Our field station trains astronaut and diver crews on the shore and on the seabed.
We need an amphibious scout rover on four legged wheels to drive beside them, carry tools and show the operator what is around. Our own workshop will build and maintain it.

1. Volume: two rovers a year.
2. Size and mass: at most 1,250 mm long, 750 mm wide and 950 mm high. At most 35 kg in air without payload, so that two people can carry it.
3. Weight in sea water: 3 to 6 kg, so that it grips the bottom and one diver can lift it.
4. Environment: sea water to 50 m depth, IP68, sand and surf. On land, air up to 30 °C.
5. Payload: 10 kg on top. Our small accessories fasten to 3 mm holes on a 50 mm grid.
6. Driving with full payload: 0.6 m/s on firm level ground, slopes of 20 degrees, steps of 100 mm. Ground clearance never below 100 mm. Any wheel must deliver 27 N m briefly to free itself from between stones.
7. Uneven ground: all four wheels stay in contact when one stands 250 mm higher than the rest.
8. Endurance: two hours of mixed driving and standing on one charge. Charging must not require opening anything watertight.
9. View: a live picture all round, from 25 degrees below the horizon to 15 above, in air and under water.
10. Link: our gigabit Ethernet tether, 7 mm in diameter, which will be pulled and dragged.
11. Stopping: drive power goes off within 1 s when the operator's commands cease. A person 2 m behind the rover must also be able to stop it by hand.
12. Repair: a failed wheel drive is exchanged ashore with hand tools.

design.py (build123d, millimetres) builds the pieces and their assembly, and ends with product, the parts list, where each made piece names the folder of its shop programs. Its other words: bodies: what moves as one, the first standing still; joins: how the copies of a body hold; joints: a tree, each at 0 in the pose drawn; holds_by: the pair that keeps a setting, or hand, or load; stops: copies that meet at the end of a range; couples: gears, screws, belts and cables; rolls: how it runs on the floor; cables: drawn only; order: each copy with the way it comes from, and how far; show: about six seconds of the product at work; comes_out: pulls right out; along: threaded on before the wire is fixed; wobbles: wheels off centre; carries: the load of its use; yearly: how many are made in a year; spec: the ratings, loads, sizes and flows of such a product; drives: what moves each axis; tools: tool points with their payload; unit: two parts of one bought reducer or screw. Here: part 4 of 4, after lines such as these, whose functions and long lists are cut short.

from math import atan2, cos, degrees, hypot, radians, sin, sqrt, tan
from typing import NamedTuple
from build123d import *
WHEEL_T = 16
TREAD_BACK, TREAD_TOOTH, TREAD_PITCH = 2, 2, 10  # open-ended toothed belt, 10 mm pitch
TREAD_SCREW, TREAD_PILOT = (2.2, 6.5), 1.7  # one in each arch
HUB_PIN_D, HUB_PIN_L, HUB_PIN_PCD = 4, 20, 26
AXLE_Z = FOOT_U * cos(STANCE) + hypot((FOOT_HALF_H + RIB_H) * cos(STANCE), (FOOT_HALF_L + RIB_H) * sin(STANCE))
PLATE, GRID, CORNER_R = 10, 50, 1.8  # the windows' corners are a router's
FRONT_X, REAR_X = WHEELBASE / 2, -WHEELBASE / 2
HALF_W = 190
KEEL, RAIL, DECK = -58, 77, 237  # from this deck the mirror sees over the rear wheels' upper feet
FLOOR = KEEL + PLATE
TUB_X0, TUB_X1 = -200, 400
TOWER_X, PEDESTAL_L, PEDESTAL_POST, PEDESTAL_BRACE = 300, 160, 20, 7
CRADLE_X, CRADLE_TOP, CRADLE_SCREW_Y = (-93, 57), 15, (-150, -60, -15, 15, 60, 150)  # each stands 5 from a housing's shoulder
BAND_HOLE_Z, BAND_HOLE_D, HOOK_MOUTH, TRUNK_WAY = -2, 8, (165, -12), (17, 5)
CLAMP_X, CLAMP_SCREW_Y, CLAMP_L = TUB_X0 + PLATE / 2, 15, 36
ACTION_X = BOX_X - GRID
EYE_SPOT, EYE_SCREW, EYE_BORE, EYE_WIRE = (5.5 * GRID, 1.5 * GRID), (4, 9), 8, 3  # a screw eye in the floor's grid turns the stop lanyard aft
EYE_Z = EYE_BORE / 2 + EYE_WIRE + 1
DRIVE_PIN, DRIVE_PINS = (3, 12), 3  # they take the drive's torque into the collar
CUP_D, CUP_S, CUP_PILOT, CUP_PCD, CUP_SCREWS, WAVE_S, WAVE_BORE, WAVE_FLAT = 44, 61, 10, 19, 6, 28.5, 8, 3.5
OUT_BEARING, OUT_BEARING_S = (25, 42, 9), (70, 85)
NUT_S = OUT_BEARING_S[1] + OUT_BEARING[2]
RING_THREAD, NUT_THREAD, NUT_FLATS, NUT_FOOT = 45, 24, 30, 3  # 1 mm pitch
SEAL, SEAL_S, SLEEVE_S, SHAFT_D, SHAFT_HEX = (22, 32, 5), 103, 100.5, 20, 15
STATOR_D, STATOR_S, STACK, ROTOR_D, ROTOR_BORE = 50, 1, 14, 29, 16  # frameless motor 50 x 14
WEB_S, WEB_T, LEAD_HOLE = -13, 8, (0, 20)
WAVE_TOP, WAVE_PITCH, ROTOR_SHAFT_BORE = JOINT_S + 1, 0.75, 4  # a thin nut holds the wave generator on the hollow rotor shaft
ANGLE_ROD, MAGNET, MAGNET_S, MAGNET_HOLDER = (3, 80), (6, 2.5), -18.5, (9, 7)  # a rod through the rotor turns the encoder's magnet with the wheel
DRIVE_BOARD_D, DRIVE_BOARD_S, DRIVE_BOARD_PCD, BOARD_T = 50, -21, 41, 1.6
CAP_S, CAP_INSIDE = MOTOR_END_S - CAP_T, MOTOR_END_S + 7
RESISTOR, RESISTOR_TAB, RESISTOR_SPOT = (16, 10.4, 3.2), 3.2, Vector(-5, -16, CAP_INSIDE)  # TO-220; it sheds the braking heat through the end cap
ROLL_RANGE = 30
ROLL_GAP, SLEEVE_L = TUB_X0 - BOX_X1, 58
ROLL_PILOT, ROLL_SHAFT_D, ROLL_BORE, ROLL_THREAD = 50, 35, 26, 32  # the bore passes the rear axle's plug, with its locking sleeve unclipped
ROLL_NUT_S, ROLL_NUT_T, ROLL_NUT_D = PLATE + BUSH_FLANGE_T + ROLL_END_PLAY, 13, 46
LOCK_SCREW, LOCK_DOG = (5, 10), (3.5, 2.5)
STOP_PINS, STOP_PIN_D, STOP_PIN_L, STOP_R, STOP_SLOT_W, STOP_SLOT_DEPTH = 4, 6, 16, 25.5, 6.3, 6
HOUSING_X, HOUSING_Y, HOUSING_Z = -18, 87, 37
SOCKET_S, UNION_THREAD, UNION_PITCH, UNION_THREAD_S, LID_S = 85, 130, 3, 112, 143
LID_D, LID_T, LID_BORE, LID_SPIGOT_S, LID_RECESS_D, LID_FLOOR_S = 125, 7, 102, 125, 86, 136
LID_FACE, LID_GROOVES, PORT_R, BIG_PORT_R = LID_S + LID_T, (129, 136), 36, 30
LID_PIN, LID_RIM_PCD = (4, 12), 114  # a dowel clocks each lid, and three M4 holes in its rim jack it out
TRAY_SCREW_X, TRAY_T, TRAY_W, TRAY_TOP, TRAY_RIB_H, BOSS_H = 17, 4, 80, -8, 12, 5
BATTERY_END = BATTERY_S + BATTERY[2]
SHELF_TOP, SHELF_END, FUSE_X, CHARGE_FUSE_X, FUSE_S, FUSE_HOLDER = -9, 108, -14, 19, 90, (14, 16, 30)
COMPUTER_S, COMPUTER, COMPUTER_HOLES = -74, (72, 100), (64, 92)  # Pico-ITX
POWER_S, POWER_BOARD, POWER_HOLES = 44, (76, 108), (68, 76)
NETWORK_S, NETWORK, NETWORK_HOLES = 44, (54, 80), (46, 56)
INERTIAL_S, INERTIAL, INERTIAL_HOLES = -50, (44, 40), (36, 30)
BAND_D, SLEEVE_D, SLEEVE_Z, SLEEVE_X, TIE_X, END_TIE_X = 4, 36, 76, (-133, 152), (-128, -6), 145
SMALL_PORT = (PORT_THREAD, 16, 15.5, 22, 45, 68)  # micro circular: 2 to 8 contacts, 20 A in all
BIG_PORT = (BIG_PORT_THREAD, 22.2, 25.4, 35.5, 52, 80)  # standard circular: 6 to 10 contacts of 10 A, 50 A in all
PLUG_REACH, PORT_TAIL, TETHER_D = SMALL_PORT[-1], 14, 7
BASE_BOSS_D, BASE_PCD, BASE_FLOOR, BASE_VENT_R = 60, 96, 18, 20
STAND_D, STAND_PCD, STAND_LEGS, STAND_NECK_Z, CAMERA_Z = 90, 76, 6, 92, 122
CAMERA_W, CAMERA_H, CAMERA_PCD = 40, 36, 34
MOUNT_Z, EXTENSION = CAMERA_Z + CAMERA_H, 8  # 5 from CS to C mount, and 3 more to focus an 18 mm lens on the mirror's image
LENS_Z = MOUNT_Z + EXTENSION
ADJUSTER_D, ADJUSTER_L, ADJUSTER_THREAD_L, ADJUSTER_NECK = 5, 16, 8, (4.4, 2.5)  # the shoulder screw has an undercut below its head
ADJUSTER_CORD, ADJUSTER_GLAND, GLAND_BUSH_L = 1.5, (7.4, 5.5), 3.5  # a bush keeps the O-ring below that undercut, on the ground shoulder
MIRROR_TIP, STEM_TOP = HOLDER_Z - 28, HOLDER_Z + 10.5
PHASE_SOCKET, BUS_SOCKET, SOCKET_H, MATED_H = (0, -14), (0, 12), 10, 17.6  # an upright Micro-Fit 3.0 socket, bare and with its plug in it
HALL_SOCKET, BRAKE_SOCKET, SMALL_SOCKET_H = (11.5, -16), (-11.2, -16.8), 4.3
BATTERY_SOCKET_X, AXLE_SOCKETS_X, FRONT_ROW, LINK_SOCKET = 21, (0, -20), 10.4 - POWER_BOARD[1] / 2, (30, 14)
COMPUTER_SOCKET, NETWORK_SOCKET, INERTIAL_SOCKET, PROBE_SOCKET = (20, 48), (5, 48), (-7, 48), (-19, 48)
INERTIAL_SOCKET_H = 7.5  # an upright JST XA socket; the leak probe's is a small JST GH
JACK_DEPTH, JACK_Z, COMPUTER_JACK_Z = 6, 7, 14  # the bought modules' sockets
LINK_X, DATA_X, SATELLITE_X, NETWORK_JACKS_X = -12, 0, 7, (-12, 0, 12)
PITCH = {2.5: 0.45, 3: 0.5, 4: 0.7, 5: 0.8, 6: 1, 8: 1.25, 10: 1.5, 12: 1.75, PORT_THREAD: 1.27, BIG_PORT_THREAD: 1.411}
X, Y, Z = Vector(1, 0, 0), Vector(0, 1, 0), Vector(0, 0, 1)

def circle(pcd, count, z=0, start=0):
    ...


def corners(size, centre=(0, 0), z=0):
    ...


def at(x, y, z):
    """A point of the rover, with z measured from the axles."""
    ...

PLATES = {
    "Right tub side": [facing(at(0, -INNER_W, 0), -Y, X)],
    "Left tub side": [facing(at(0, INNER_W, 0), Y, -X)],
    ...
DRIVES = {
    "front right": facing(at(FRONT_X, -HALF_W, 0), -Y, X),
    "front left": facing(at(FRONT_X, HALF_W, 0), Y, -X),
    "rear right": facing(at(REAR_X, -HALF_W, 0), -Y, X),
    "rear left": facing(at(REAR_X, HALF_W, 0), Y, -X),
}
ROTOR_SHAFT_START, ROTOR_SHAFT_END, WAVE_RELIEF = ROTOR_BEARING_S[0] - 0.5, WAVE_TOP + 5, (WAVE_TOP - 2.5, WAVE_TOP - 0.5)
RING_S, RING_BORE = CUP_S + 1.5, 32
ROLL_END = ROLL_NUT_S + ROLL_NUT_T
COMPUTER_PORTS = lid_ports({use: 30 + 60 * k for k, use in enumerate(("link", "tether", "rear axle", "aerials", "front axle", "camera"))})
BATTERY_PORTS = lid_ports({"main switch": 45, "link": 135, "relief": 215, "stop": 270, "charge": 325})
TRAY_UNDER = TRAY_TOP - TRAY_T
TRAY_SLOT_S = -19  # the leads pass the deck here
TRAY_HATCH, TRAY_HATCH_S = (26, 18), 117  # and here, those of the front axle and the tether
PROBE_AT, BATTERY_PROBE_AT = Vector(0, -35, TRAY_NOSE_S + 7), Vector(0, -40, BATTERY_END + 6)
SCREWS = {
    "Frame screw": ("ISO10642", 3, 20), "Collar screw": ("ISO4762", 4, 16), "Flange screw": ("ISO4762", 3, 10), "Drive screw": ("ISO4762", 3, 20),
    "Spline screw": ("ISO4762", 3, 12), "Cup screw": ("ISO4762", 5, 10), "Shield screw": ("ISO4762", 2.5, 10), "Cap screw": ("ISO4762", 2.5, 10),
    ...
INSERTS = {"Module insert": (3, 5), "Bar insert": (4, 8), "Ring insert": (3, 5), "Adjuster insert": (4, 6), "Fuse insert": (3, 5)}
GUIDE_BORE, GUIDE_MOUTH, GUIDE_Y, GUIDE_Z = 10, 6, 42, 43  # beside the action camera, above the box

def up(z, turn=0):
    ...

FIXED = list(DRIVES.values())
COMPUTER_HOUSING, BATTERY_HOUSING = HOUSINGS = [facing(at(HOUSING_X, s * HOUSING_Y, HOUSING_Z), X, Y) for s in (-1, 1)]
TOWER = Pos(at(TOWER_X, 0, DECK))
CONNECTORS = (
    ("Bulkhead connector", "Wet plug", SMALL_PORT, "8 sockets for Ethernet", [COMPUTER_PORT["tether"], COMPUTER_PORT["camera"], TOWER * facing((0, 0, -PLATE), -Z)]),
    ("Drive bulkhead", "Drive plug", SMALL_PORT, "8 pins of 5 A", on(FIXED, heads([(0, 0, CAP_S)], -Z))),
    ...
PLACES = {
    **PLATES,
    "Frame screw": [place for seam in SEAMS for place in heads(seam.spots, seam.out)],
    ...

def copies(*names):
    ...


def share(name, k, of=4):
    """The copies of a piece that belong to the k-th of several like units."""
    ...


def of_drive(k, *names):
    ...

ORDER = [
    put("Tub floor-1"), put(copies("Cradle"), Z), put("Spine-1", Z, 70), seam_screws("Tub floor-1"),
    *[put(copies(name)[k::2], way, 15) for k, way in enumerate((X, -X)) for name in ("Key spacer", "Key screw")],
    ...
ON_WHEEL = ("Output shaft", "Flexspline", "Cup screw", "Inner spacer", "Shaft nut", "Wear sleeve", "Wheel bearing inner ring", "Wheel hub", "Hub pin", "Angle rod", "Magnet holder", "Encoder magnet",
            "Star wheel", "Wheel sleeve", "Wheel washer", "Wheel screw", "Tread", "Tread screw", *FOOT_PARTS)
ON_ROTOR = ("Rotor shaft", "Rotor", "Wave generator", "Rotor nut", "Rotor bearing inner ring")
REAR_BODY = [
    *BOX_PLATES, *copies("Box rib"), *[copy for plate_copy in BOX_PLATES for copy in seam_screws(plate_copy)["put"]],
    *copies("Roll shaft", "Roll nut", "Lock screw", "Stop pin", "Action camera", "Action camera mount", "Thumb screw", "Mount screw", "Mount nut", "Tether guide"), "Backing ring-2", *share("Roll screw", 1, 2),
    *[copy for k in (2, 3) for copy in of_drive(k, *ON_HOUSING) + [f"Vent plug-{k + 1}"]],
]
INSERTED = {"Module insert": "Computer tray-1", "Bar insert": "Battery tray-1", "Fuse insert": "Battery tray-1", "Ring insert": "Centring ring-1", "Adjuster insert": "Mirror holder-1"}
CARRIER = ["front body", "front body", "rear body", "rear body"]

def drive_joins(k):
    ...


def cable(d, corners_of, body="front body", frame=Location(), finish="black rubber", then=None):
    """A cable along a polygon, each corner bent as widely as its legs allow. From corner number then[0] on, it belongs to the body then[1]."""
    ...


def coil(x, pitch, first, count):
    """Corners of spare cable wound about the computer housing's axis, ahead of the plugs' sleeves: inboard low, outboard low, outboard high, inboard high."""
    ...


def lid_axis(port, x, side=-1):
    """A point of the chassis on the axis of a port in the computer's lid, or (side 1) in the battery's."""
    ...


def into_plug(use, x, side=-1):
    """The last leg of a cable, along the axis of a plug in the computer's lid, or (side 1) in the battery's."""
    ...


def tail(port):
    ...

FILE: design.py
def shifted(start, end, lead):
    """From start to end, leaving and arriving along z."""
    start, end = Vector(start), Vector(end)
    way = Z * (lead if end.Z > start.Z else -lead)
    return [start, start + way, end - way, end]


CHASSIS, CABLE_D, TRUNK_D, SPLICE_D, SPLICE_L = Pos(0, 0, AXLE_Z), 7, 10, 16, 22
DRIVE_PLUG_Y, CAMERA_PLUG_Z = HALF_W + CAP_S - PLUG_REACH, DECK - PLATE - PLUG_REACH
TETHER_AFT = [(x, GUIDE_Y - 1.2, z) for x, z in ((-720, 87), (-560, 99), (ACTION_X - 30, RAIL + GUIDE_Z), (ACTION_X + 30, RAIL + GUIDE_Z))] + [(-290, 22, 122)]
COIL_X, COIL_R, COIL_PITCH, TURN_X, AERIAL_TURN_X, FRONT_COIL_X = 184, 68, 18, 250, 228, 264
AERIAL_LEAD, BATTERY_LEAD_D = (205, 163), 4.2  # 4 mm2
POWER_TOP, POWER_EDGE = TRAY_TOP + BOSS_H + BOARD_T, POWER_S + POWER_BOARD[1] / 2
UNDER_Y, COMPUTER_Y, JACK_FLOOR = TRAY_UNDER - BOSS_H - JACK_Z, TRAY_TOP + BOSS_H + COMPUTER_JACK_Z, 2 + JACK_DEPTH
COMPUTER_FRONT, INERTIAL_FRONT = COMPUTER_S + COMPUTER[1] / 2 - JACK_FLOOR, INERTIAL_S + INERTIAL[1] / 2 - JACK_FLOOR
NETWORK_REAR, NETWORK_FRONT = NETWORK_S - NETWORK[1] / 2 + JACK_FLOOR, NETWORK_S + NETWORK[1] / 2 - JACK_FLOOR


def strand(corners_of, offset):
    """One core of a bundle that follows a polygon."""
    points = [Vector(p) for p in corners_of]
    core = [points[0] + offset]
    for a, b, c in zip(points, points[1:], points[2:]):
        u, v = (b - a).normalized(), (c - b).normalized()
        mitre = offset - u * (offset.dot(u + v) / u.dot(u + v))
        core.append(b + mitre)
        offset = mitre - v * mitre.dot(v)
    return [*core, points[-1] + offset]


def drive_leads(k):
    top, y, d = DRIVE_BOARD_S - BOARD_T - MATED_H, LEAD_HOLE[1] + 0.5, 1.5  # 0.75 mm2
    mouth = DRIVE_BOARD_S - BOARD_T - SOCKET_H  # the leads run straight through their plugs
    phases = [[(1.7 * n, y, STATOR_S - 4), (1.7 * n, y, WEB_S - 2), (1.7 * n, y + 3.5, DRIVE_BOARD_S - 3), (3 * n, y + 3.5, top - 6), *[(3 * n, -PHASE_SOCKET[1], s) for s in (top - 6, top + 6, mouth)]] for n in (-1, 0, 1)]
    level = (CAP_S + PORT_TAIL + top) / 2
    loop = [(0, 0, CAP_S + PORT_TAIL), *[(*p, level) for p in ((0, 0), (14, 18), (25, 0), (14, -20), (0, -BUS_SOCKET[1]))], *[(0, -BUS_SOCKET[1], s) for s in (2 * top - level, mouth)]]  # lets the cap come off
    supply, signals = [strand(loop, Y * s * d / 2) for s in (-1, 1)], [strand(loop, p) for p in corners((2.6, 1.2))]
    small, (hx, hy), (bx, by), legs = DRIVE_BOARD_S - BOARD_T - SMALL_SOCKET_H, HALL_SOCKET, BRAKE_SOCKET, RESISTOR_SPOT + Vector(RESISTOR[0] - RESISTOR_TAB, 0, RESISTOR[2] / 2)
    halls = [(0, y - 2.2, STATOR_S - 4), (0, y - 2.2, WEB_S - 2), (0, y + 0.8, DRIVE_BOARD_S - 1), (0, y + 0.8, top - 2), (hx, -hy, top - 2), (hx, -hy, small)]
    brake = [legs, legs + X * 8, (21, 0, CAP_INSIDE + 3), (0, 10, CAP_INSIDE + 3), (bx, -by, top - 4), (bx, -by, small)]
    leads = [
        *zip([d] * 5 + [1] * 4, phases + supply + signals, ("yellow", "blue", "green", "red", "black", "white", "grey", "orange", "brown")),
        (2, halls, "grey"), *[(1, strand(brake, Y * s * 0.6), "white") for s in (-1, 1)],
    ]
    return [cable(size, path, CARRIER[k], FIXED[k], f"{colour} plastic") for size, path, colour in leads]


def axle_cable(x, way, body, onward, then=None):
    """A branch from each drive of an axle, their moulded splice, and one trunk to the computer's lid."""
    start = x + way * 3.5 * CABLE_D
    end, y = start + way * SPLICE_L, CABLE_D / 2 + 0.1
    branches = [cable(CABLE_D, [(x, s * DRIVE_PLUG_Y, 0), (x, s * y, 0), (start, s * y, 0)], body, CHASSIS) for s in (-1, 1)]
    return [*branches, cable(SPLICE_D, [(start, 0, 0), (end, 0, 0)], body, CHASSIS), cable(TRUNK_D, [(end, 0, 0), *onward], body, CHASSIS, then=then)]


def rear_trunk():
    """Alone through the roll joint's bore, which its plug passes, then beside the spine and round the coil."""
    y, z = -(PLATE + TRUNK_D) / 2 - 0.3, TRUNK_WAY[1] + TRUNK_D / 2 + 0.3
    last = into_plug("rear axle", TURN_X - 3)
    return [(TUB_X0 - SLEEVE_L, 0, 0), (TUB_X0 + 25, 0, 0), (TUB_X0 + 65, y, 0), (CRADLE_X[0] - 15, y, z), (CRADLE_X[0] + 25, y, z), (CRADLE_X[1] + 15, y, z), (CRADLE_X[1] + 50, y, z),
            *coil(COIL_X, COIL_PITCH, 0, 9), (*last[0][:2], HOUSING_Z - COIL_R), *last]


def tether():
    z, start = SLEEVE_Z + 6, COIL_X + COIL_PITCH / 2
    return cable(TETHER_D, [
        *TETHER_AFT, *[(CLAMP_X + s * CLAMP_L, 0, RAIL + PLATE) for s in (-1, 0, 1)], (SLEEVE_X[0] - 10, 0, z),
        (SLEEVE_X[1] - 22, 0, z), (start - 4, 0, z), *coil(start, COIL_PITCH, 0, 7), *into_plug("tether", TURN_X - 2),
    ], "rear body", CHASSIS, then=(4, "front body"))


def aerial_cable():
    """A lead from each aerial, their splice, and one trunk."""
    (x, y, _), low, top = lid_axis(COMPUTER_PORTS["aerials"], AERIAL_TURN_X), FLOOR + 4, FLOOR + 20
    leads = [[(AERIAL_LEAD[0], s * AERIAL_LEAD[1], z) for z in (RAIL, 40)] + [(x, s * AERIAL_LEAD[1], 0), (x, s * AERIAL_LEAD[1], low), (x, y + 2 * s, low), (x, y + 2 * s, top)] for s in (-1, 1)]
    return [*[cable(4, lead, frame=CHASSIS) for lead in leads], cable(10, [(x, y, top), (x, y, top + 18)], frame=CHASSIS), cable(6, [(x, y, top + 18), *into_plug("aerials", x)], frame=CHASSIS)]


def stop_lanyard():
    """A cord from the stop key forward through the eye, then aft in the cable wrap and along the tether's left, to a toggle 2 m behind the rover.
    Whoever tends the tether or walks behind stops the rover from there, and a rover that runs away from them pulls its own key. It is drawn as short as the tether"""
    key, eye, y = lid_axis(BATTERY_PORTS["stop"], HOUSING_X + LID_FACE + 44, 1), Vector(*EYE_SPOT, FLOOR + EYE_Z), TETHER_D / 2 + 1.1
    wrap = [(x, y + 2, SLEEVE_Z + 4) for x in (SLEEVE_X[1] + 10, SLEEVE_X[1] - 2, SLEEVE_X[0] - 6)]
    clamp = [(CLAMP_X + s * CLAMP_L / 2, CLAMP_SCREW_Y + 10, RAIL + PLATE) for s in (1, -1)]
    aft = [Vector(p) + Y * y for p in reversed(TETHER_AFT)]
    cord = cable(2, [key, (key[0] + 20, *key[1:]), eye + Y * 8, eye - Y * 8, *wrap, *clamp, *aft], frame=CHASSIS, then=(9, "rear body"))
    cord["through"][0][0] = "stop key"
    return [cord, cable(12, [aft[-1] - X * 6, aft[-1] - X * 36], "rear body", CHASSIS)]


def from_socket(socket, *onward, height=SOCKET_H):
    """A lead that rises from one of the power board's upright sockets."""
    x, s = socket[0], POWER_S - socket[1]
    return [(x, POWER_TOP + height, s), (x, POWER_TOP + SOCKET_H + 7, s), *[(p[0] + x, *p[1:]) for p in onward]]


def computer_leads():
    over, tails, gap = POWER_TOP + SOCKET_H + 7, {use: tail(port) for use, port in COMPUTER_PORTS.items()}, TRAY_SLOT_S
    link, beside = tails["link"], NETWORK[0] / 2 + 4
    leads = [
        *[(BATTERY_LEAD_D, colour, shifted(link + Vector(s * 2.2, -1.5), (BATTERY_SOCKET_X + s * 3.6, POWER_TOP + 4, POWER_EDGE), 14)) for s, colour in ((-1, "red"), (1, "black"))],
        (2, "white", [*from_socket(LINK_SOCKET, (0, over, POWER_EDGE)), link + Vector(0, 2, -14), link + Y * 2]),
        (5, "red", shifted(tails["rear axle"], (AXLE_SOCKETS_X[1], POWER_TOP + 4, POWER_EDGE), 13)),
        (5, "red", shifted(tails["front axle"], (AXLE_SOCKETS_X[0], POWER_TOP + 4, POWER_EDGE), (LID_FLOOR_S - POWER_EDGE) / 2)),
        (3, "blue", [tails["tether"], (0, PORT_R, TRAY_HATCH_S), (8, 0, TRAY_HATCH_S), (8, UNDER_Y, TRAY_HATCH_S), (0, UNDER_Y, POWER_EDGE), (0, UNDER_Y, NETWORK_FRONT)]),
        *[(3, "blue", shifted(tails[use], (x, UNDER_Y, NETWORK_FRONT), 20)) for use, x in zip(("aerials", "camera"), NETWORK_JACKS_X[::2])],
        (2, "black", [*shifted(tails["aerials"] - X * 2.5, (-beside, UNDER_Y, POWER_EDGE), 14)[:3], *shifted((-beside, UNDER_Y, NETWORK_REAR), (SATELLITE_X, UNDER_Y, INERTIAL_FRONT), 16)[1:]]),
        (2, "yellow", from_socket(COMPUTER_SOCKET, (0, over, gap + 2), (0, COMPUTER_Y, gap - 5), (0, COMPUTER_Y, COMPUTER_FRONT))),
        (2, "yellow", from_socket(NETWORK_SOCKET, (0, over, gap), (0, UNDER_Y, gap), (0, UNDER_Y, NETWORK_REAR))),
        (2, "orange", from_socket(INERTIAL_SOCKET, (0, over, gap), (0, UNDER_Y, gap), (0, UNDER_Y, INERTIAL_FRONT), height=INERTIAL_SOCKET_H)),
        (1.5, "white", from_socket(PROBE_SOCKET, (0, over, gap), (0, PROBE_AT.Y, gap), (-PROBE_SOCKET[0], PROBE_AT.Y, PROBE_AT.Z + 30), (-PROBE_SOCKET[0], PROBE_AT.Y, PROBE_AT.Z + 3), height=SMALL_SOCKET_H)),
        (3, "blue", [(LINK_X, UNDER_Y, NETWORK_REAR), (LINK_X, UNDER_Y, gap + 2), (LINK_X, COMPUTER_Y, gap + 2), (LINK_X, COMPUTER_Y, COMPUTER_FRONT)]),
        (1.5, "grey", [(DATA_X, UNDER_Y, INERTIAL_FRONT), (DATA_X, UNDER_Y, gap + 1), (DATA_X, COMPUTER_Y, gap + 1), (DATA_X, COMPUTER_Y, COMPUTER_FRONT)]),
    ]
    return [cable(d, path, frame=COMPUTER_HOUSING, finish=f"{colour} plastic") for d, colour, path in leads]


def battery_leads():
    link, stop, main, charge = (tail(BATTERY_PORTS[use]) for use in ("link", "stop", "main switch", "charge"))
    socket, half, fuse, charge_fuse = Vector(0, 0, BATTERY_END - JACK_DEPTH), Z * FUSE_HOLDER[2] / 2, Vector(FUSE_X, 0, FUSE_S), Vector(CHARGE_FUSE_X, 0, FUSE_S)
    past_fuses = lambda start, end: [start, start + Z * 14, (start.X + 3, start.Y + 2, FUSE_S), (start.X + 3, start.Y + 2, SHELF_END + 6), end - Z * 12, end]
    plus, minus, probe = link + Vector(0, -2.5), link + Vector(0, 2.5), BATTERY_PROBE_AT + Z * 3
    leads = [
        (BATTERY_LEAD_D, "red", shifted(socket - X * 5, fuse - half, 7)), (BATTERY_LEAD_D, "red", shifted(fuse + half, plus, 11)),
        (BATTERY_LEAD_D, "black", [socket, socket + Z * 16, (4, minus.Y, FUSE_S), minus - Z * 16, minus]),
        (2, "red", shifted(socket + Vector(6.5, -3), charge_fuse - half, 9)),  # 1 mm2
        (2, "red", [charge_fuse + half, (CHARGE_FUSE_X, 0, SHELF_END + 5), (CHARGE_FUSE_X, charge.Y, SHELF_END + 5), charge + Vector(0, 2, -12), charge + Vector(0, 2)]),
        (2, "black", past_fuses(socket + Vector(3.5, -3), charge - Vector(2, 0))),
        *[(1.2, colour, strand(past_fuses(socket + Vector(-1, -3.5), charge - Vector(0, 2)), X * s * 0.7)) for s, colour in ((-1, "blue"), (1, "grey"))],  # the thermistor
        *[(1.2, colour, strand([socket + Vector(5, 3), socket + Vector(5, 3, 12), (12, main.Y, FUSE_S - 12), (main.X, main.Y, SHELF_END), main], Y * s * 0.7)) for s, colour in ((-1, "orange"), (1, "brown"))],
        *[(1.2, colour, strand([stop, stop - Z * 14, link + Vector(3.3, 0, -14), link + X * 3.3], Y * s * 0.7)) for s, colour in ((-1, "yellow"), (1, "green"))],
        (1.5, "white", [probe, (probe.X, probe.Y, link.Z - 18), (link.X - 3.3, 0, link.Z - 18), link + Vector(-3.3, 0, -18), link - X * 3.3]),
    ]
    return [cable(d, path, frame=BATTERY_HOUSING, finish=f"{colour} plastic") for d, colour, path in leads]


# Supply rails
#   29.6 V (26 to 33.6), 30 A: battery > its 30 A fuse > battery link (three contacts of 10 A each way) > power board J1. The main switch on the battery's lid works the output stage
#       of the battery's protection board, so that the whole rover, the link and the charge port go dead. That board's charge switch lies in the same pair, so nothing reaches the cells past it.
#   Charge, 33.6 V 3.5 A, on land, with the housing shut and in place: charger > charge port, in place of its dummy plug > 5 A fuse > protection board. Its other two contacts give the charger the thermistor.
#   29.6 V motor rail, 26 A peak: Q1 to Q4, which ramp it up in 5 ms and open in 0.4 ms > an 8 A fuse for each drive > J2 (front axle), J3 (rear axle) > the axle's cable (a contact of 10 A each way
#       for each drive, and four for 12 V, CAN and RUN) > the drive's board, with the motor's Hall sensors on J3. The encoder on its underside reads the wheel's own angle from the angle rod, so the legs' places are known at switch-on. There are no holding brakes.
#   Braking: the battery takes the energy while its protection board lets it. Above 34.5 V each drive board pulses its brake resistor (J4) on to the rail, up to 25 W. Down a ramp of 20 degrees
#       at full speed and payload the wheels give 92 W; the gears keep 40 per cent and the 12 V loads 16 W, which leaves 10 W for each resistor.
#   Stop: 12 V passes the reed switch that the magnet key holds shut (two cores of the link, J4), and then the watchdog's switch, to RUN. Without RUN, Q1 to Q4 open and each bridge is disabled
#       by a pin of its own, which its controller can only read. The watchdog is a timer that drops RUN 0.5 s after the last pulse. The computer gives one pulse for each command from the operator,
#       so the operator's stop button, a lost link, a leak, a low battery and a computer that hangs at either level all stop the rover. Each drive reports the motor rail's voltage, so a switch that fails shut is seen.
#   12 V, 2 A: fuse F5 > converter U1 > computer (J7, with CAN, watchdog pulses and leak signal), whose fan carries the heat to the housing's wall; network switch (J8), which feeds the camera
#       and both aerials through their Ethernet pairs; and by fuse F6 the drives' controllers, so that encoders and brake resistors work through a stop.
#   5 V, 1 A: converter U2 > watchdog, and inertial unit (J9), whose data go to the computer, and which reads the left aerial's position on the third pair of the aerials' cable.
#   Leak probes: the computer housing's is on J10; the battery housing's comes by two more cores of the link to J4.
#   The power board's two-way leads end in latching plugs that don't fit each other's sockets: Micro-Fit 3.0 for 12 V (J8), JST XA for 5 V (J9), JST GH for the leak probe (J10).
#   Tether, camera, computer and the right aerial end at the network switch. The action camera has its own cell, and no lead.
#   A signal lead's cores are drawn as one cable, and the plugs on the boards are left undrawn
CABLES = [
    cable(12, [*into_plug("link", TURN_X)[::-1], *into_plug("link", TURN_X, 1)], frame=CHASSIS),
    *axle_cable(FRONT_X, -1, "front body", [(FRONT_COIL_X, 0, 0), *coil(FRONT_COIL_X, TRUNK_D + 1, 1, 15), *into_plug("front axle", TOWER_X + 10)]),
    *axle_cable(REAR_X, 1, "rear body", rear_trunk(), then=(2, "front body")),
    tether(),
    cable(CABLE_D, [(TOWER_X, 0, CAMERA_PLUG_Z), (TOWER_X, 0, 31), (TUB_X1 + 6, 10, 122), (TUB_X1 + 6, -95, 112), (TOWER_X + 35, -60, 32), *into_plug("camera", TOWER_X - 10)], frame=CHASSIS),
    *aerial_cable(),
    *stop_lanyard(),
    cable(5, [(0, 0, CAMERA_Z + JACK_DEPTH), (0, 0, 92), (22, 0, 58), (0, 0, BASE_FLOOR + 6), (0, 0, PORT_TAIL - PLATE)], frame=TOWER, finish="blue plastic"),
    *[lead for k in range(4) for lead in drive_leads(k)],
    *computer_leads(),
    *battery_leads(),
]

YELLOW, WHITE, BLACK = "#d6cf1e plastic", "white plastic", "black plastic"
TITANIUM, ACETAL, STAINLESS = "titanium grade 2", "acetal (POM)", "stainless steel 316"
GEAR_SET, MOTOR_KIT = "strain wave reducer set, size 17, 50:1, 16 N m rated, 34 N m peak", "frameless brushless motor 50 x 14 with three 3.3 V Hall sensors, 30 V, 145 W, 0.5 N m rated, 1.4 N m peak"
WHEEL_BEARING = "angular contact ball bearing 7905, 25 x 42 x 9, 30 degrees, of a pair matched back to back for 300 N of preload"
# Fasteners that touch titanium in the sea are titanium too. Every thread in metal of the drives, the wheels and the roll joint is set with thread locker.
WET_ON_TITANIUM, IN_TITANIUM = ("Drive screw", "Flange screw", "Cap screw", "Wheel screw", "Roll screw"), {"material": "titanium grade 5", "finish": "titanium"}
STOP_UNIT, MAIN_UNIT = "sealed reed stop switch 7/16-20, 48 V 1 A, with magnet key", "sealed rotary on/off switch 7/16-20 with detent, 48 V 1 A"
LINK_CONTACTS = "10 contacts of 10 A"
SHELLS = {SMALL_PORT: ("micro circular", "7/16-20", 30, 25), BIG_PORT: ("standard circular", "5/8-18", 70, 65)}  # range, thread, and the grams of bulkhead and plug


def thread(male, d, pitch, z0, z1, spot=(0, 0)):
    return {"male": male, "d": d, "pitch": pitch, "from": [*spot, z0], "to": [*spot, z1]}


def made(name, material, finish, **more):
    return {name: {"folder": name.lower().replace(" ", "_"), "material": material, "finish": finish, **more}}


def bought(name, what, finish, material, grams, **more):
    return {name: {"bought": what, "finish": finish, "material": material, "grams": grams, **more}}


def port_threads(size, body=True):
    return [thread(True, size[0], PITCH[size[0]], 0, -12.7)] + [thread(True, size[2], 1.27, 12, 28)] * body


def sleeve_thread(size):
    return [thread(False, size[2], 1.27, 16, 28)]


def bulkhead_entry(name, size, contacts):
    series, unf, grams, _ = SHELLS[size]
    return bought(name, f"wet-mate bulkhead connector, {series}, {unf} with O-ring, {contacts}", "black rubber", TITANIUM, grams, threads=port_threads(size))


def plug_entry(name, size, use):
    series, _, _, grams = SHELLS[size]
    return bought(name, f"wet-mate {'dummy' if name == 'Dummy plug' else 'cable'} plug, {series}, with clip-on locking sleeve, {use}", BLACK, ACETAL, grams, threads=sleeve_thread(size))


PORT = port_threads(SMALL_PORT, body=False)
product = {
    "name": "Amphibious scout rover",
    "yearly": 2,
    "pieces": {
        **{name: entry for plate_name in PLATES for name, entry in made(plate_name, "HDPE", YELLOW).items()},
        **made("Trim weight", STAINLESS, "stainless steel"),
        **made("Star wheel", ACETAL, "#1424c8 plastic"),
        **made("Wheel sleeve", TITANIUM, "titanium"),
        **made("Foot", "rubber EPDM", "black rubber"),
        **made("Collar", ACETAL, BLACK),
        **made("Gear housing", TITANIUM, "titanium", threads=[thread(False, RING_THREAD, 1, CUP_S, OUT_BEARING_S[0] - 2.5)]),
        **made("Motor housing", TITANIUM, "titanium"),
        **made("End cap", TITANIUM, "titanium"),
        **made("Bearing shield", "aluminium 6061-T6", "aluminium"),
        **made("Rotor shaft", "stainless steel 303", "stainless steel", threads=[thread(True, WAVE_BORE, WAVE_PITCH, WAVE_RELIEF[1], ROTOR_SHAFT_END)]),
        **made("Magnet holder", "brass C360", "brass"),
        **made("Output shaft", TITANIUM, "titanium", threads=[thread(True, NUT_THREAD, 1, NUT_S + 1, SLEEVE_S)]),
        **made("Inner spacer", "stainless steel 303", "stainless steel"),
        **made("Outer spacer", "stainless steel 303", "stainless steel"),
        **made("Clamp ring", "stainless steel 303", "stainless steel", threads=[thread(True, RING_THREAD, 1, RING_S, OUT_BEARING_S[0] - 2.5)]),
        **made("Shaft nut", "stainless steel 303", "stainless steel", threads=[thread(False, NUT_THREAD, 1, NUT_S, NUT_S + 6)]),
        **made("Wheel hub", TITANIUM, "titanium"),
        **made("Drive board", "FR4", "green"),
        **made("Roll sleeve", TITANIUM, "titanium"),
        **made("Roll shaft", TITANIUM, "titanium", threads=[thread(True, ROLL_THREAD, 1.5, ROLL_NUT_S + 3, ROLL_END)]),
        **made("Roll bush", ACETAL, BLACK),
        **made("Roll nut", TITANIUM, "titanium", threads=[thread(False, ROLL_THREAD, 1.5, ROLL_NUT_S, ROLL_END)]),
        **made("Backing ring", TITANIUM, "titanium"),
        **made("Housing pipe", "PVC", WHITE),
        **made("Threaded end", "PVC", WHITE, threads=[thread(True, UNION_THREAD, UNION_PITCH, UNION_THREAD_S, LID_S)]),
        **made("Union nut", "PVC", WHITE, threads=[thread(False, UNION_THREAD, UNION_PITCH, UNION_THREAD_S, LID_FACE - 6)]),
        **made("Computer lid", "PVC", "dark grey plastic"),
        **made("Battery lid", "PVC", "dark grey plastic"),
        **made("Rear lid", "PVC", "dark grey plastic"),
        **made("Computer tray", "PA12", WHITE),
        **made("Battery tray", "PA12", WHITE),
        **made("Battery bar", "PA12", WHITE),
        **made("Power board", "FR4", "green"),
        **made("Tower base", ACETAL, BLACK),
        **made("Camera tube", "acrylic", "clear"),
        **made("Tower cap", ACETAL, BLACK),
        **made("Gland bush", STAINLESS, "stainless steel"),
        **made("Camera stand", "PA12", WHITE),
        **made("Centring ring", "PA12", WHITE),
        **made("Mirror holder", "PA12", WHITE),
        **made("Mirror", "aluminium 6061-T6", "chrome", threads=[thread(False, 4, PITCH[4], MIRROR_TIP, MIRROR_TIP + 9.5)]),
        **made("Mirror rod", "aluminium 6061-T6", "black paint", threads=[thread(True, 4, PITCH[4], MIRROR_TIP + 1.5, MIRROR_TIP + 8)]),
        **made("Top clip", "PA12", WHITE),
        **made("Tether clamp", "PA12", BLACK),
        **{name: {"bought": f"{standard} M{d}x{length}", **(IN_TITANIUM if name in WET_ON_TITANIUM else {"finish": "stainless steel"})} for name, (standard, d, length) in SCREWS.items()},
        **{name: {"bought": f"INSERT M{d}x{length}"} for name, (d, length) in INSERTS.items()},
        "Mount screw": {"bought": "TAPPING 3.9x13", "finish": "stainless steel"},
        "Tread screw": {"bought": "TAPPING {}x{}".format(*TREAD_SCREW), "finish": "stainless steel"},
        "Mount nut": {"bought": "ISO4032 M5", "finish": "stainless steel"},
        **{name: {"bought": "ISO10511 M3", "finish": "stainless steel"} for name in ("Foot nut", "Trim nut")},
        "Wheel washer": {"bought": "ISO7089 M8", **IN_TITANIUM},
        "Drive pin": {"bought": "ISO2338 {}x{}".format(*DRIVE_PIN), **IN_TITANIUM},

        "Lid pin": {"bought": "ISO2338 {}x{}".format(*LID_PIN), "finish": "stainless steel"},
        "Hub pin": {"bought": f"ISO2338 {HUB_PIN_D}x{HUB_PIN_L}", **IN_TITANIUM},
        "Stop pin": {"bought": f"ISO2338 {STOP_PIN_D}x{STOP_PIN_L}", **IN_TITANIUM},
        "Encoder magnet": {"bought": "MAGNET {}x{}".format(*MAGNET)},  # magnetised across its diameter
        "Rotor nut": {"bought": f"ISO4035 M{WAVE_BORE}x{WAVE_PITCH}", "finish": "stainless steel"},
        **{f"Rotor bearing {race} ring": {"bought": "BEARING 6800"} for race in ("inner", "outer")},
        **bought("Wheel bearing inner ring", WHEEL_BEARING, "steel", "steel", 17),
        **bought("Wheel bearing outer ring", WHEEL_BEARING, "steel", "steel", 25),
        "Flange O-ring": {"bought": "ORING 61x1.5"},
        "Cap O-ring": {"bought": "ORING 49x2"},
        "Lid O-ring": {"bought": "ORING 98x2.5"},
        "Tube O-ring": {"bought": "ORING 102x2.5"},
        "Adjuster O-ring": {"bought": f"ORING {ADJUSTER_D}x{ADJUSTER_CORD}"},
        **bought("Adjuster screw", f"shoulder screw {ADJUSTER_D} x {ADJUSTER_L} with M4 thread", "stainless steel", STAINLESS, 5, threads=[thread(True, 4, PITCH[4], -ADJUSTER_L, -ADJUSTER_L - ADJUSTER_THREAD_L)]),
        **bought("Lock screw", "titanium set screw with dog point ISO 4028 M{} x {}".format(*LOCK_SCREW), "titanium", "titanium grade 5", 0.6,
                 threads=[thread(True, LOCK_SCREW[0], PITCH[LOCK_SCREW[0]], 0, LOCK_DOG[1] - LOCK_SCREW[1])]),
        **bought("Circular spline", GEAR_SET, "steel", "steel", 68),
        **bought("Flexspline", GEAR_SET, "steel", "steel", 27),
        **bought("Wave generator", GEAR_SET, "steel", "steel", 55),
        **bought("Stator", MOTOR_KIT, "copper", "steel", 100),
        **bought("Rotor", MOTOR_KIT, "steel", "steel", 35),
        **bought("Lip seal", "rotary pressure lip seal 22 x 32 x 5, 10 bar", "black rubber", "rubber NBR", 3),
        **bought("Wear sleeve", "ceramic-coated shaft sleeve 20 x 22 x 14", "dark grey", TITANIUM, 4),
        **bought("Preload washer", "wave spring washer for a bearing of 19", "steel", "spring steel", 0.3, flexible=True),  # drawn flat at its fitted height
        **bought("Angle rod", "ground stainless rod {} h6 x {}".format(*ANGLE_ROD), "stainless steel", STAINLESS, 4.5),
        **bought("Brake resistor", "thick film power resistor TO-220, 47 ohm, 30 W on a heat sink, with insulated back, lead and plug", BLACK, "ceramic", 3),
        **bought("Board spacer", "aluminium spacer 2.7 x 5 x 8", "aluminium", "aluminium", 0.3),
        **bought("Tread", f"open-ended toothed belt, {TREAD_PITCH} mm pitch, {WHEEL_T} wide", "black rubber", "rubber CR", 70),
        **bought("Battery", "lithium polymer battery 8S 29.6 V 7 Ah with a 40 A common-port protection board (balances the cells; cuts off charge at 4.25 V a cell and outside 0 to 45 C; "
                 "switch input), a second thermistor for the charger, and socket", "#20409a plastic", "plastic", 1350),
        **bought("Battery wrap", "self-adhesive foam sheet 2 mm", "black rubber", "foam", 8),
        **bought("Battery pad", "self-adhesive foam tape 14 x 4", "black rubber", "foam", 0.3),
        **bought("Fuse holder", "in-line holder with mini blade fuse, 30 A 58 V", BLACK, "plastic", 10),
        **bought("Charge fuse holder", "in-line holder with mini blade fuse, 5 A 58 V", BLACK, "plastic", 10),
        **bought("Foot washer", "penny washer 3.2 x 20 x 1.5", "stainless steel", STAINLESS, 3.7),
        **bought("Foot spacer", "stainless spacer 3.2 x 6 x 6", "stainless steel", STAINLESS, 1),
        **bought("Key spacer", "stainless spacer 4.2 x 7 x 4", "stainless steel", STAINLESS, 0.8),
        **bought("Tether guide", "self-adhesive open cable clip 10 mm", BLACK, "PA6", 1.5),
        **bought("Computer", "industrial Pico-ITX computer 12 V 11 W, -40 to 85 C, with CAN, heat sink and fan", "black paint", "aluminium", 245),
        **bought("Network switch", "gigabit Ethernet switch with passive power over Ethernet, 12 V 3 W, -40 to 85 C", "aluminium", "aluminium", 70),
        **bought("Inertial unit", "inertial unit with compass and a port for a satellite receiver, 5 V 0.6 W, -40 to 85 C", "#c8641e paint", "aluminium", 30),
        **bought("Leak probe", "leak probe with sponge tip", WHITE, "plastic", 0.5),
        **{name: entry for bulkhead, plug, size, contacts, _ in CONNECTORS
           for name, entry in {**bulkhead_entry(bulkhead, size, contacts), **plug_entry(plug, size, f"for a bulkhead with {contacts}")}.items()},
        **bulkhead_entry("Power bulkhead", BIG_PORT, f"pins, {LINK_CONTACTS}"),
        **bulkhead_entry("Battery bulkhead", BIG_PORT, f"sockets, {LINK_CONTACTS}"),
        **plug_entry("Link plug", BIG_PORT, f"{LINK_CONTACTS}; pins at the battery's end, sockets at the other"),
        **bought("Vent plug", "vent plug M6 with O-ring", "titanium", TITANIUM, 3, threads=[thread(True, 6, 1, 0, -10)]),
        **bought("Relief valve", "pressure relief valve 7/16-20 with O-ring", "titanium", TITANIUM, 20, threads=PORT),
        **bought("Stop switch", STOP_UNIT, "titanium", TITANIUM, 20, threads=PORT),
        **bought("Stop key", STOP_UNIT, BLACK, ACETAL, 10),
        **bought("Lanyard eye", "stainless screw eye {} x {}, eye {}".format(*EYE_SCREW, EYE_BORE), "stainless steel", STAINLESS, 3, threads=[thread(True, EYE_SCREW[0], -1.8, 0, -EYE_SCREW[1])]),
        **bought("Main switch", MAIN_UNIT, "titanium", TITANIUM, 18, threads=PORT),
        **bought("Switch knob", MAIN_UNIT, BLACK, ACETAL, 7),
        **bought("Extension tube", f"C mount extension tube {EXTENSION} mm", "black paint", "aluminium", 9, threads=[thread(True, 25.4, 0.794, MOUNT_Z, MOUNT_Z - 4), thread(False, 25.4, 0.794, LENS_Z, LENS_Z - 5)]),
        **bought("Camera", "gigabit Ethernet camera 2048 x 2048, 11.3 mm sensor, CS mount, 12 V 3 W", "black paint", "aluminium", 100,
                 threads=[thread(False, 25.4, 0.794, MOUNT_Z, MOUNT_Z - 6), *[thread(False, 3, PITCH[3], CAMERA_Z, CAMERA_Z + 6, (p.X, p.Y)) for p in circle(CAMERA_PCD, 4, start=45)]]),
        **bought("Lens", "tele zoom lens 16 to 64 mm for a 1 inch sensor, C mount, with lock screws, set to 18 mm", "black paint", "aluminium", 380, threads=[thread(True, 25.4, 0.794, LENS_Z, LENS_Z - 4)]),
        **bought("Tower cord", "braided cord 2 mm", "#d8d820 plastic", "cord", 6),
        **bought("Housing band", "shock cord 4 mm", "black rubber", "rubber NR", 8),  # drawn stretched, and without its knot
        **bought("Cable sleeve", f"neoprene cable wrap {SLEEVE_D} x {SLEEVE_X[1] - SLEEVE_X[0]} with hook-and-loop seam", "black rubber", "rubber CR", 43),
        **bought("Cable tie", "cable tie 3.6 x 200", BLACK, "PA6", 1, flexible=True),
        **bought("Sleeve tie", "cable tie 3.6 x 140", BLACK, "PA6", 0.7, flexible=True),
        **bought("Aerial", "potted blade aerial with its own 2.4 GHz access point and satellite receiver, 5 to 12 V 1 W, with lead", BLACK, "plastic", 30),
        **bought("Action camera", "action camera in diving case, with its own battery", "#30343a plastic", "PC", 135),
        **bought("Action camera mount", "action camera foot", BLACK, "PC", 10),
        **bought("Thumb screw", "action camera thumb screw M5", BLACK, STAINLESS, 8, threads=[thread(True, 5, 0.8, -14, -20)]),
    },
    "bodies": {
        "front body": ["Tub floor-1"],
        "rear body": REAR_BODY,
        **{f"{name} wheel": of_drive(k, *ON_WHEEL) for k, name in enumerate(DRIVES)},
        **{f"{name} rotor": of_drive(k, *ON_ROTOR) for k, name in enumerate(DRIVES)},
        "stop key": ["Stop key-1"],
        "switch knob": ["Switch knob-1"],
    },
    "joins": [
        *[join for k in range(4) for join in drive_joins(k)],
        *[[copy, "Roll sleeve-1", "press"] for copy in copies("Roll bush")],
        *[[copy, "Roll shaft-1", "press"] for copy in copies("Stop pin")],
        *[[pin, end, "press"] for pin, end in zip(copies("Lid pin"), copies("Threaded end"))],
        *[[copy, f"Housing pipe-{k + 1}", "glue"] for k in (0, 1) for copy in share("Threaded end", k, 2)],
        *[[band, held, "tie"] for k in (0, 1) for band, seat in zip(share("Housing band", k, 2), copies("Cradle")) for held in (seat, f"Housing pipe-{k + 1}")],
        *[[tie, held, "tie"] for tie in copies("Cable tie") for held in ("Spine-1", "Cable sleeve-1")], ["Sleeve tie-1", "Cable sleeve-1", "tie"],
        *[[copy, piece, "press"] for name, piece in INSERTED.items() for copy in copies(name)],  # knurled and set with heat
        ["Battery wrap-1", "Battery-1", "glue"], ["Battery pad-1", "Battery bar-1", "glue"], ["Tether guide-1", "Action camera-1", "glue"],
        ["Leak probe-1", "Computer tray-1", "glue"], ["Leak probe-2", "Battery tray-1", "glue"], ["Tower cord-1", "Top clip-1", "tie"], ["Tower cord-1", "Pedestal top-1", "tie"],
    ],
    "joints": [
        {"name": "body roll", "type": "hinge", "on": "front body", "moves": "rear body", "at": list(at(TUB_X0 - SLEEVE_L / 2, 0, 0)), "axis": [1, 0, 0], "range": [-ROLL_RANGE, ROLL_RANGE], "holds_by": "load"},  # undriven: the ground sets it
        *[{"name": f"{name} {part}", "type": "hinge", "on": CARRIER[k], "moves": f"{name} {part}", "at": list((place * up(s)).position), "axis": [0, 1, 0]}
          for k, (name, place) in enumerate(DRIVES.items()) for part, s in (("wheel", OUT_BEARING_S[1]), ("rotor", STATOR_S + STACK / 2))],
        {"name": "stop key", "type": "slide", "on": "front body", "moves": "stop key", "at": list(PLACES["Stop key"][0].position), "axis": [1, 0, 0], "range": [0, 12], "comes_out": True},  # its magnet holds it in; it is free after 14
        {"name": "main switch", "type": "hinge", "on": "front body", "moves": "switch knob", "at": list(PLACES["Switch knob"][0].position), "axis": [1, 0, 0], "range": [0, 90], "holds_by": ["Main switch-1", "Switch knob-1"]},
    ],
    "stops": [{"joint": "body roll", "at": s * ROLL_RANGE, "between": ["Stop pin-1", "Roll sleeve-1"]} for s in (-1, 1)],
    "couples": [{"follows": f"{name} rotor", "drive": f"{name} wheel", "ratio": -50, "between": [f"Wave generator-{k}", f"Flexspline-{k}"], "unit": True} for k, name in enumerate(DRIVES, 1)],
    "drives": [{"joint": f"{name} wheel", "by": [f"Stator-{k}", f"Rotor-{k}"], "rated": 15, "peak": 27, "speed": 204, "brake": False} for k, name in enumerate(DRIVES, 1)],
    "rolls": {"along": [1, 0, 0], "wheels": [[f"{name} wheel", *share("Foot", k)] for k, name in enumerate(DRIVES)], "wobbles": True},  # the wheels run true; their five legs make each hub rise and fall
    "tools": [{"on": "Tub rim-1", "at": list(at(HOUSING_X, 0, RAIL + 50)), "payload_kg": 10}],
    "carries": [{"on": ["Right tub side-1", "Left tub side-1"], "newtons": 100}],
    "cables": CABLES,
    "order": ORDER,
    "show": [
        {"move": {"roll": 740}, "seconds": 2.5, "steady": True},
        {"move": {"body roll": 16}, "seconds": 0.8},
        {"move": {"body roll": -16}, "seconds": 1},
        {"move": {"body roll": 0}, "seconds": 0.6},
        {"move": {"roll": 0}, "seconds": 2},
    ],
    "spec": {"size": [1100, 700, 940], "grams": 27000, "volts": 29.6, "watts": 104, "ip": 68, "run_hours": 2, "loads": [{"joint": "front right wheel", "newton_metres": 27}]},
}
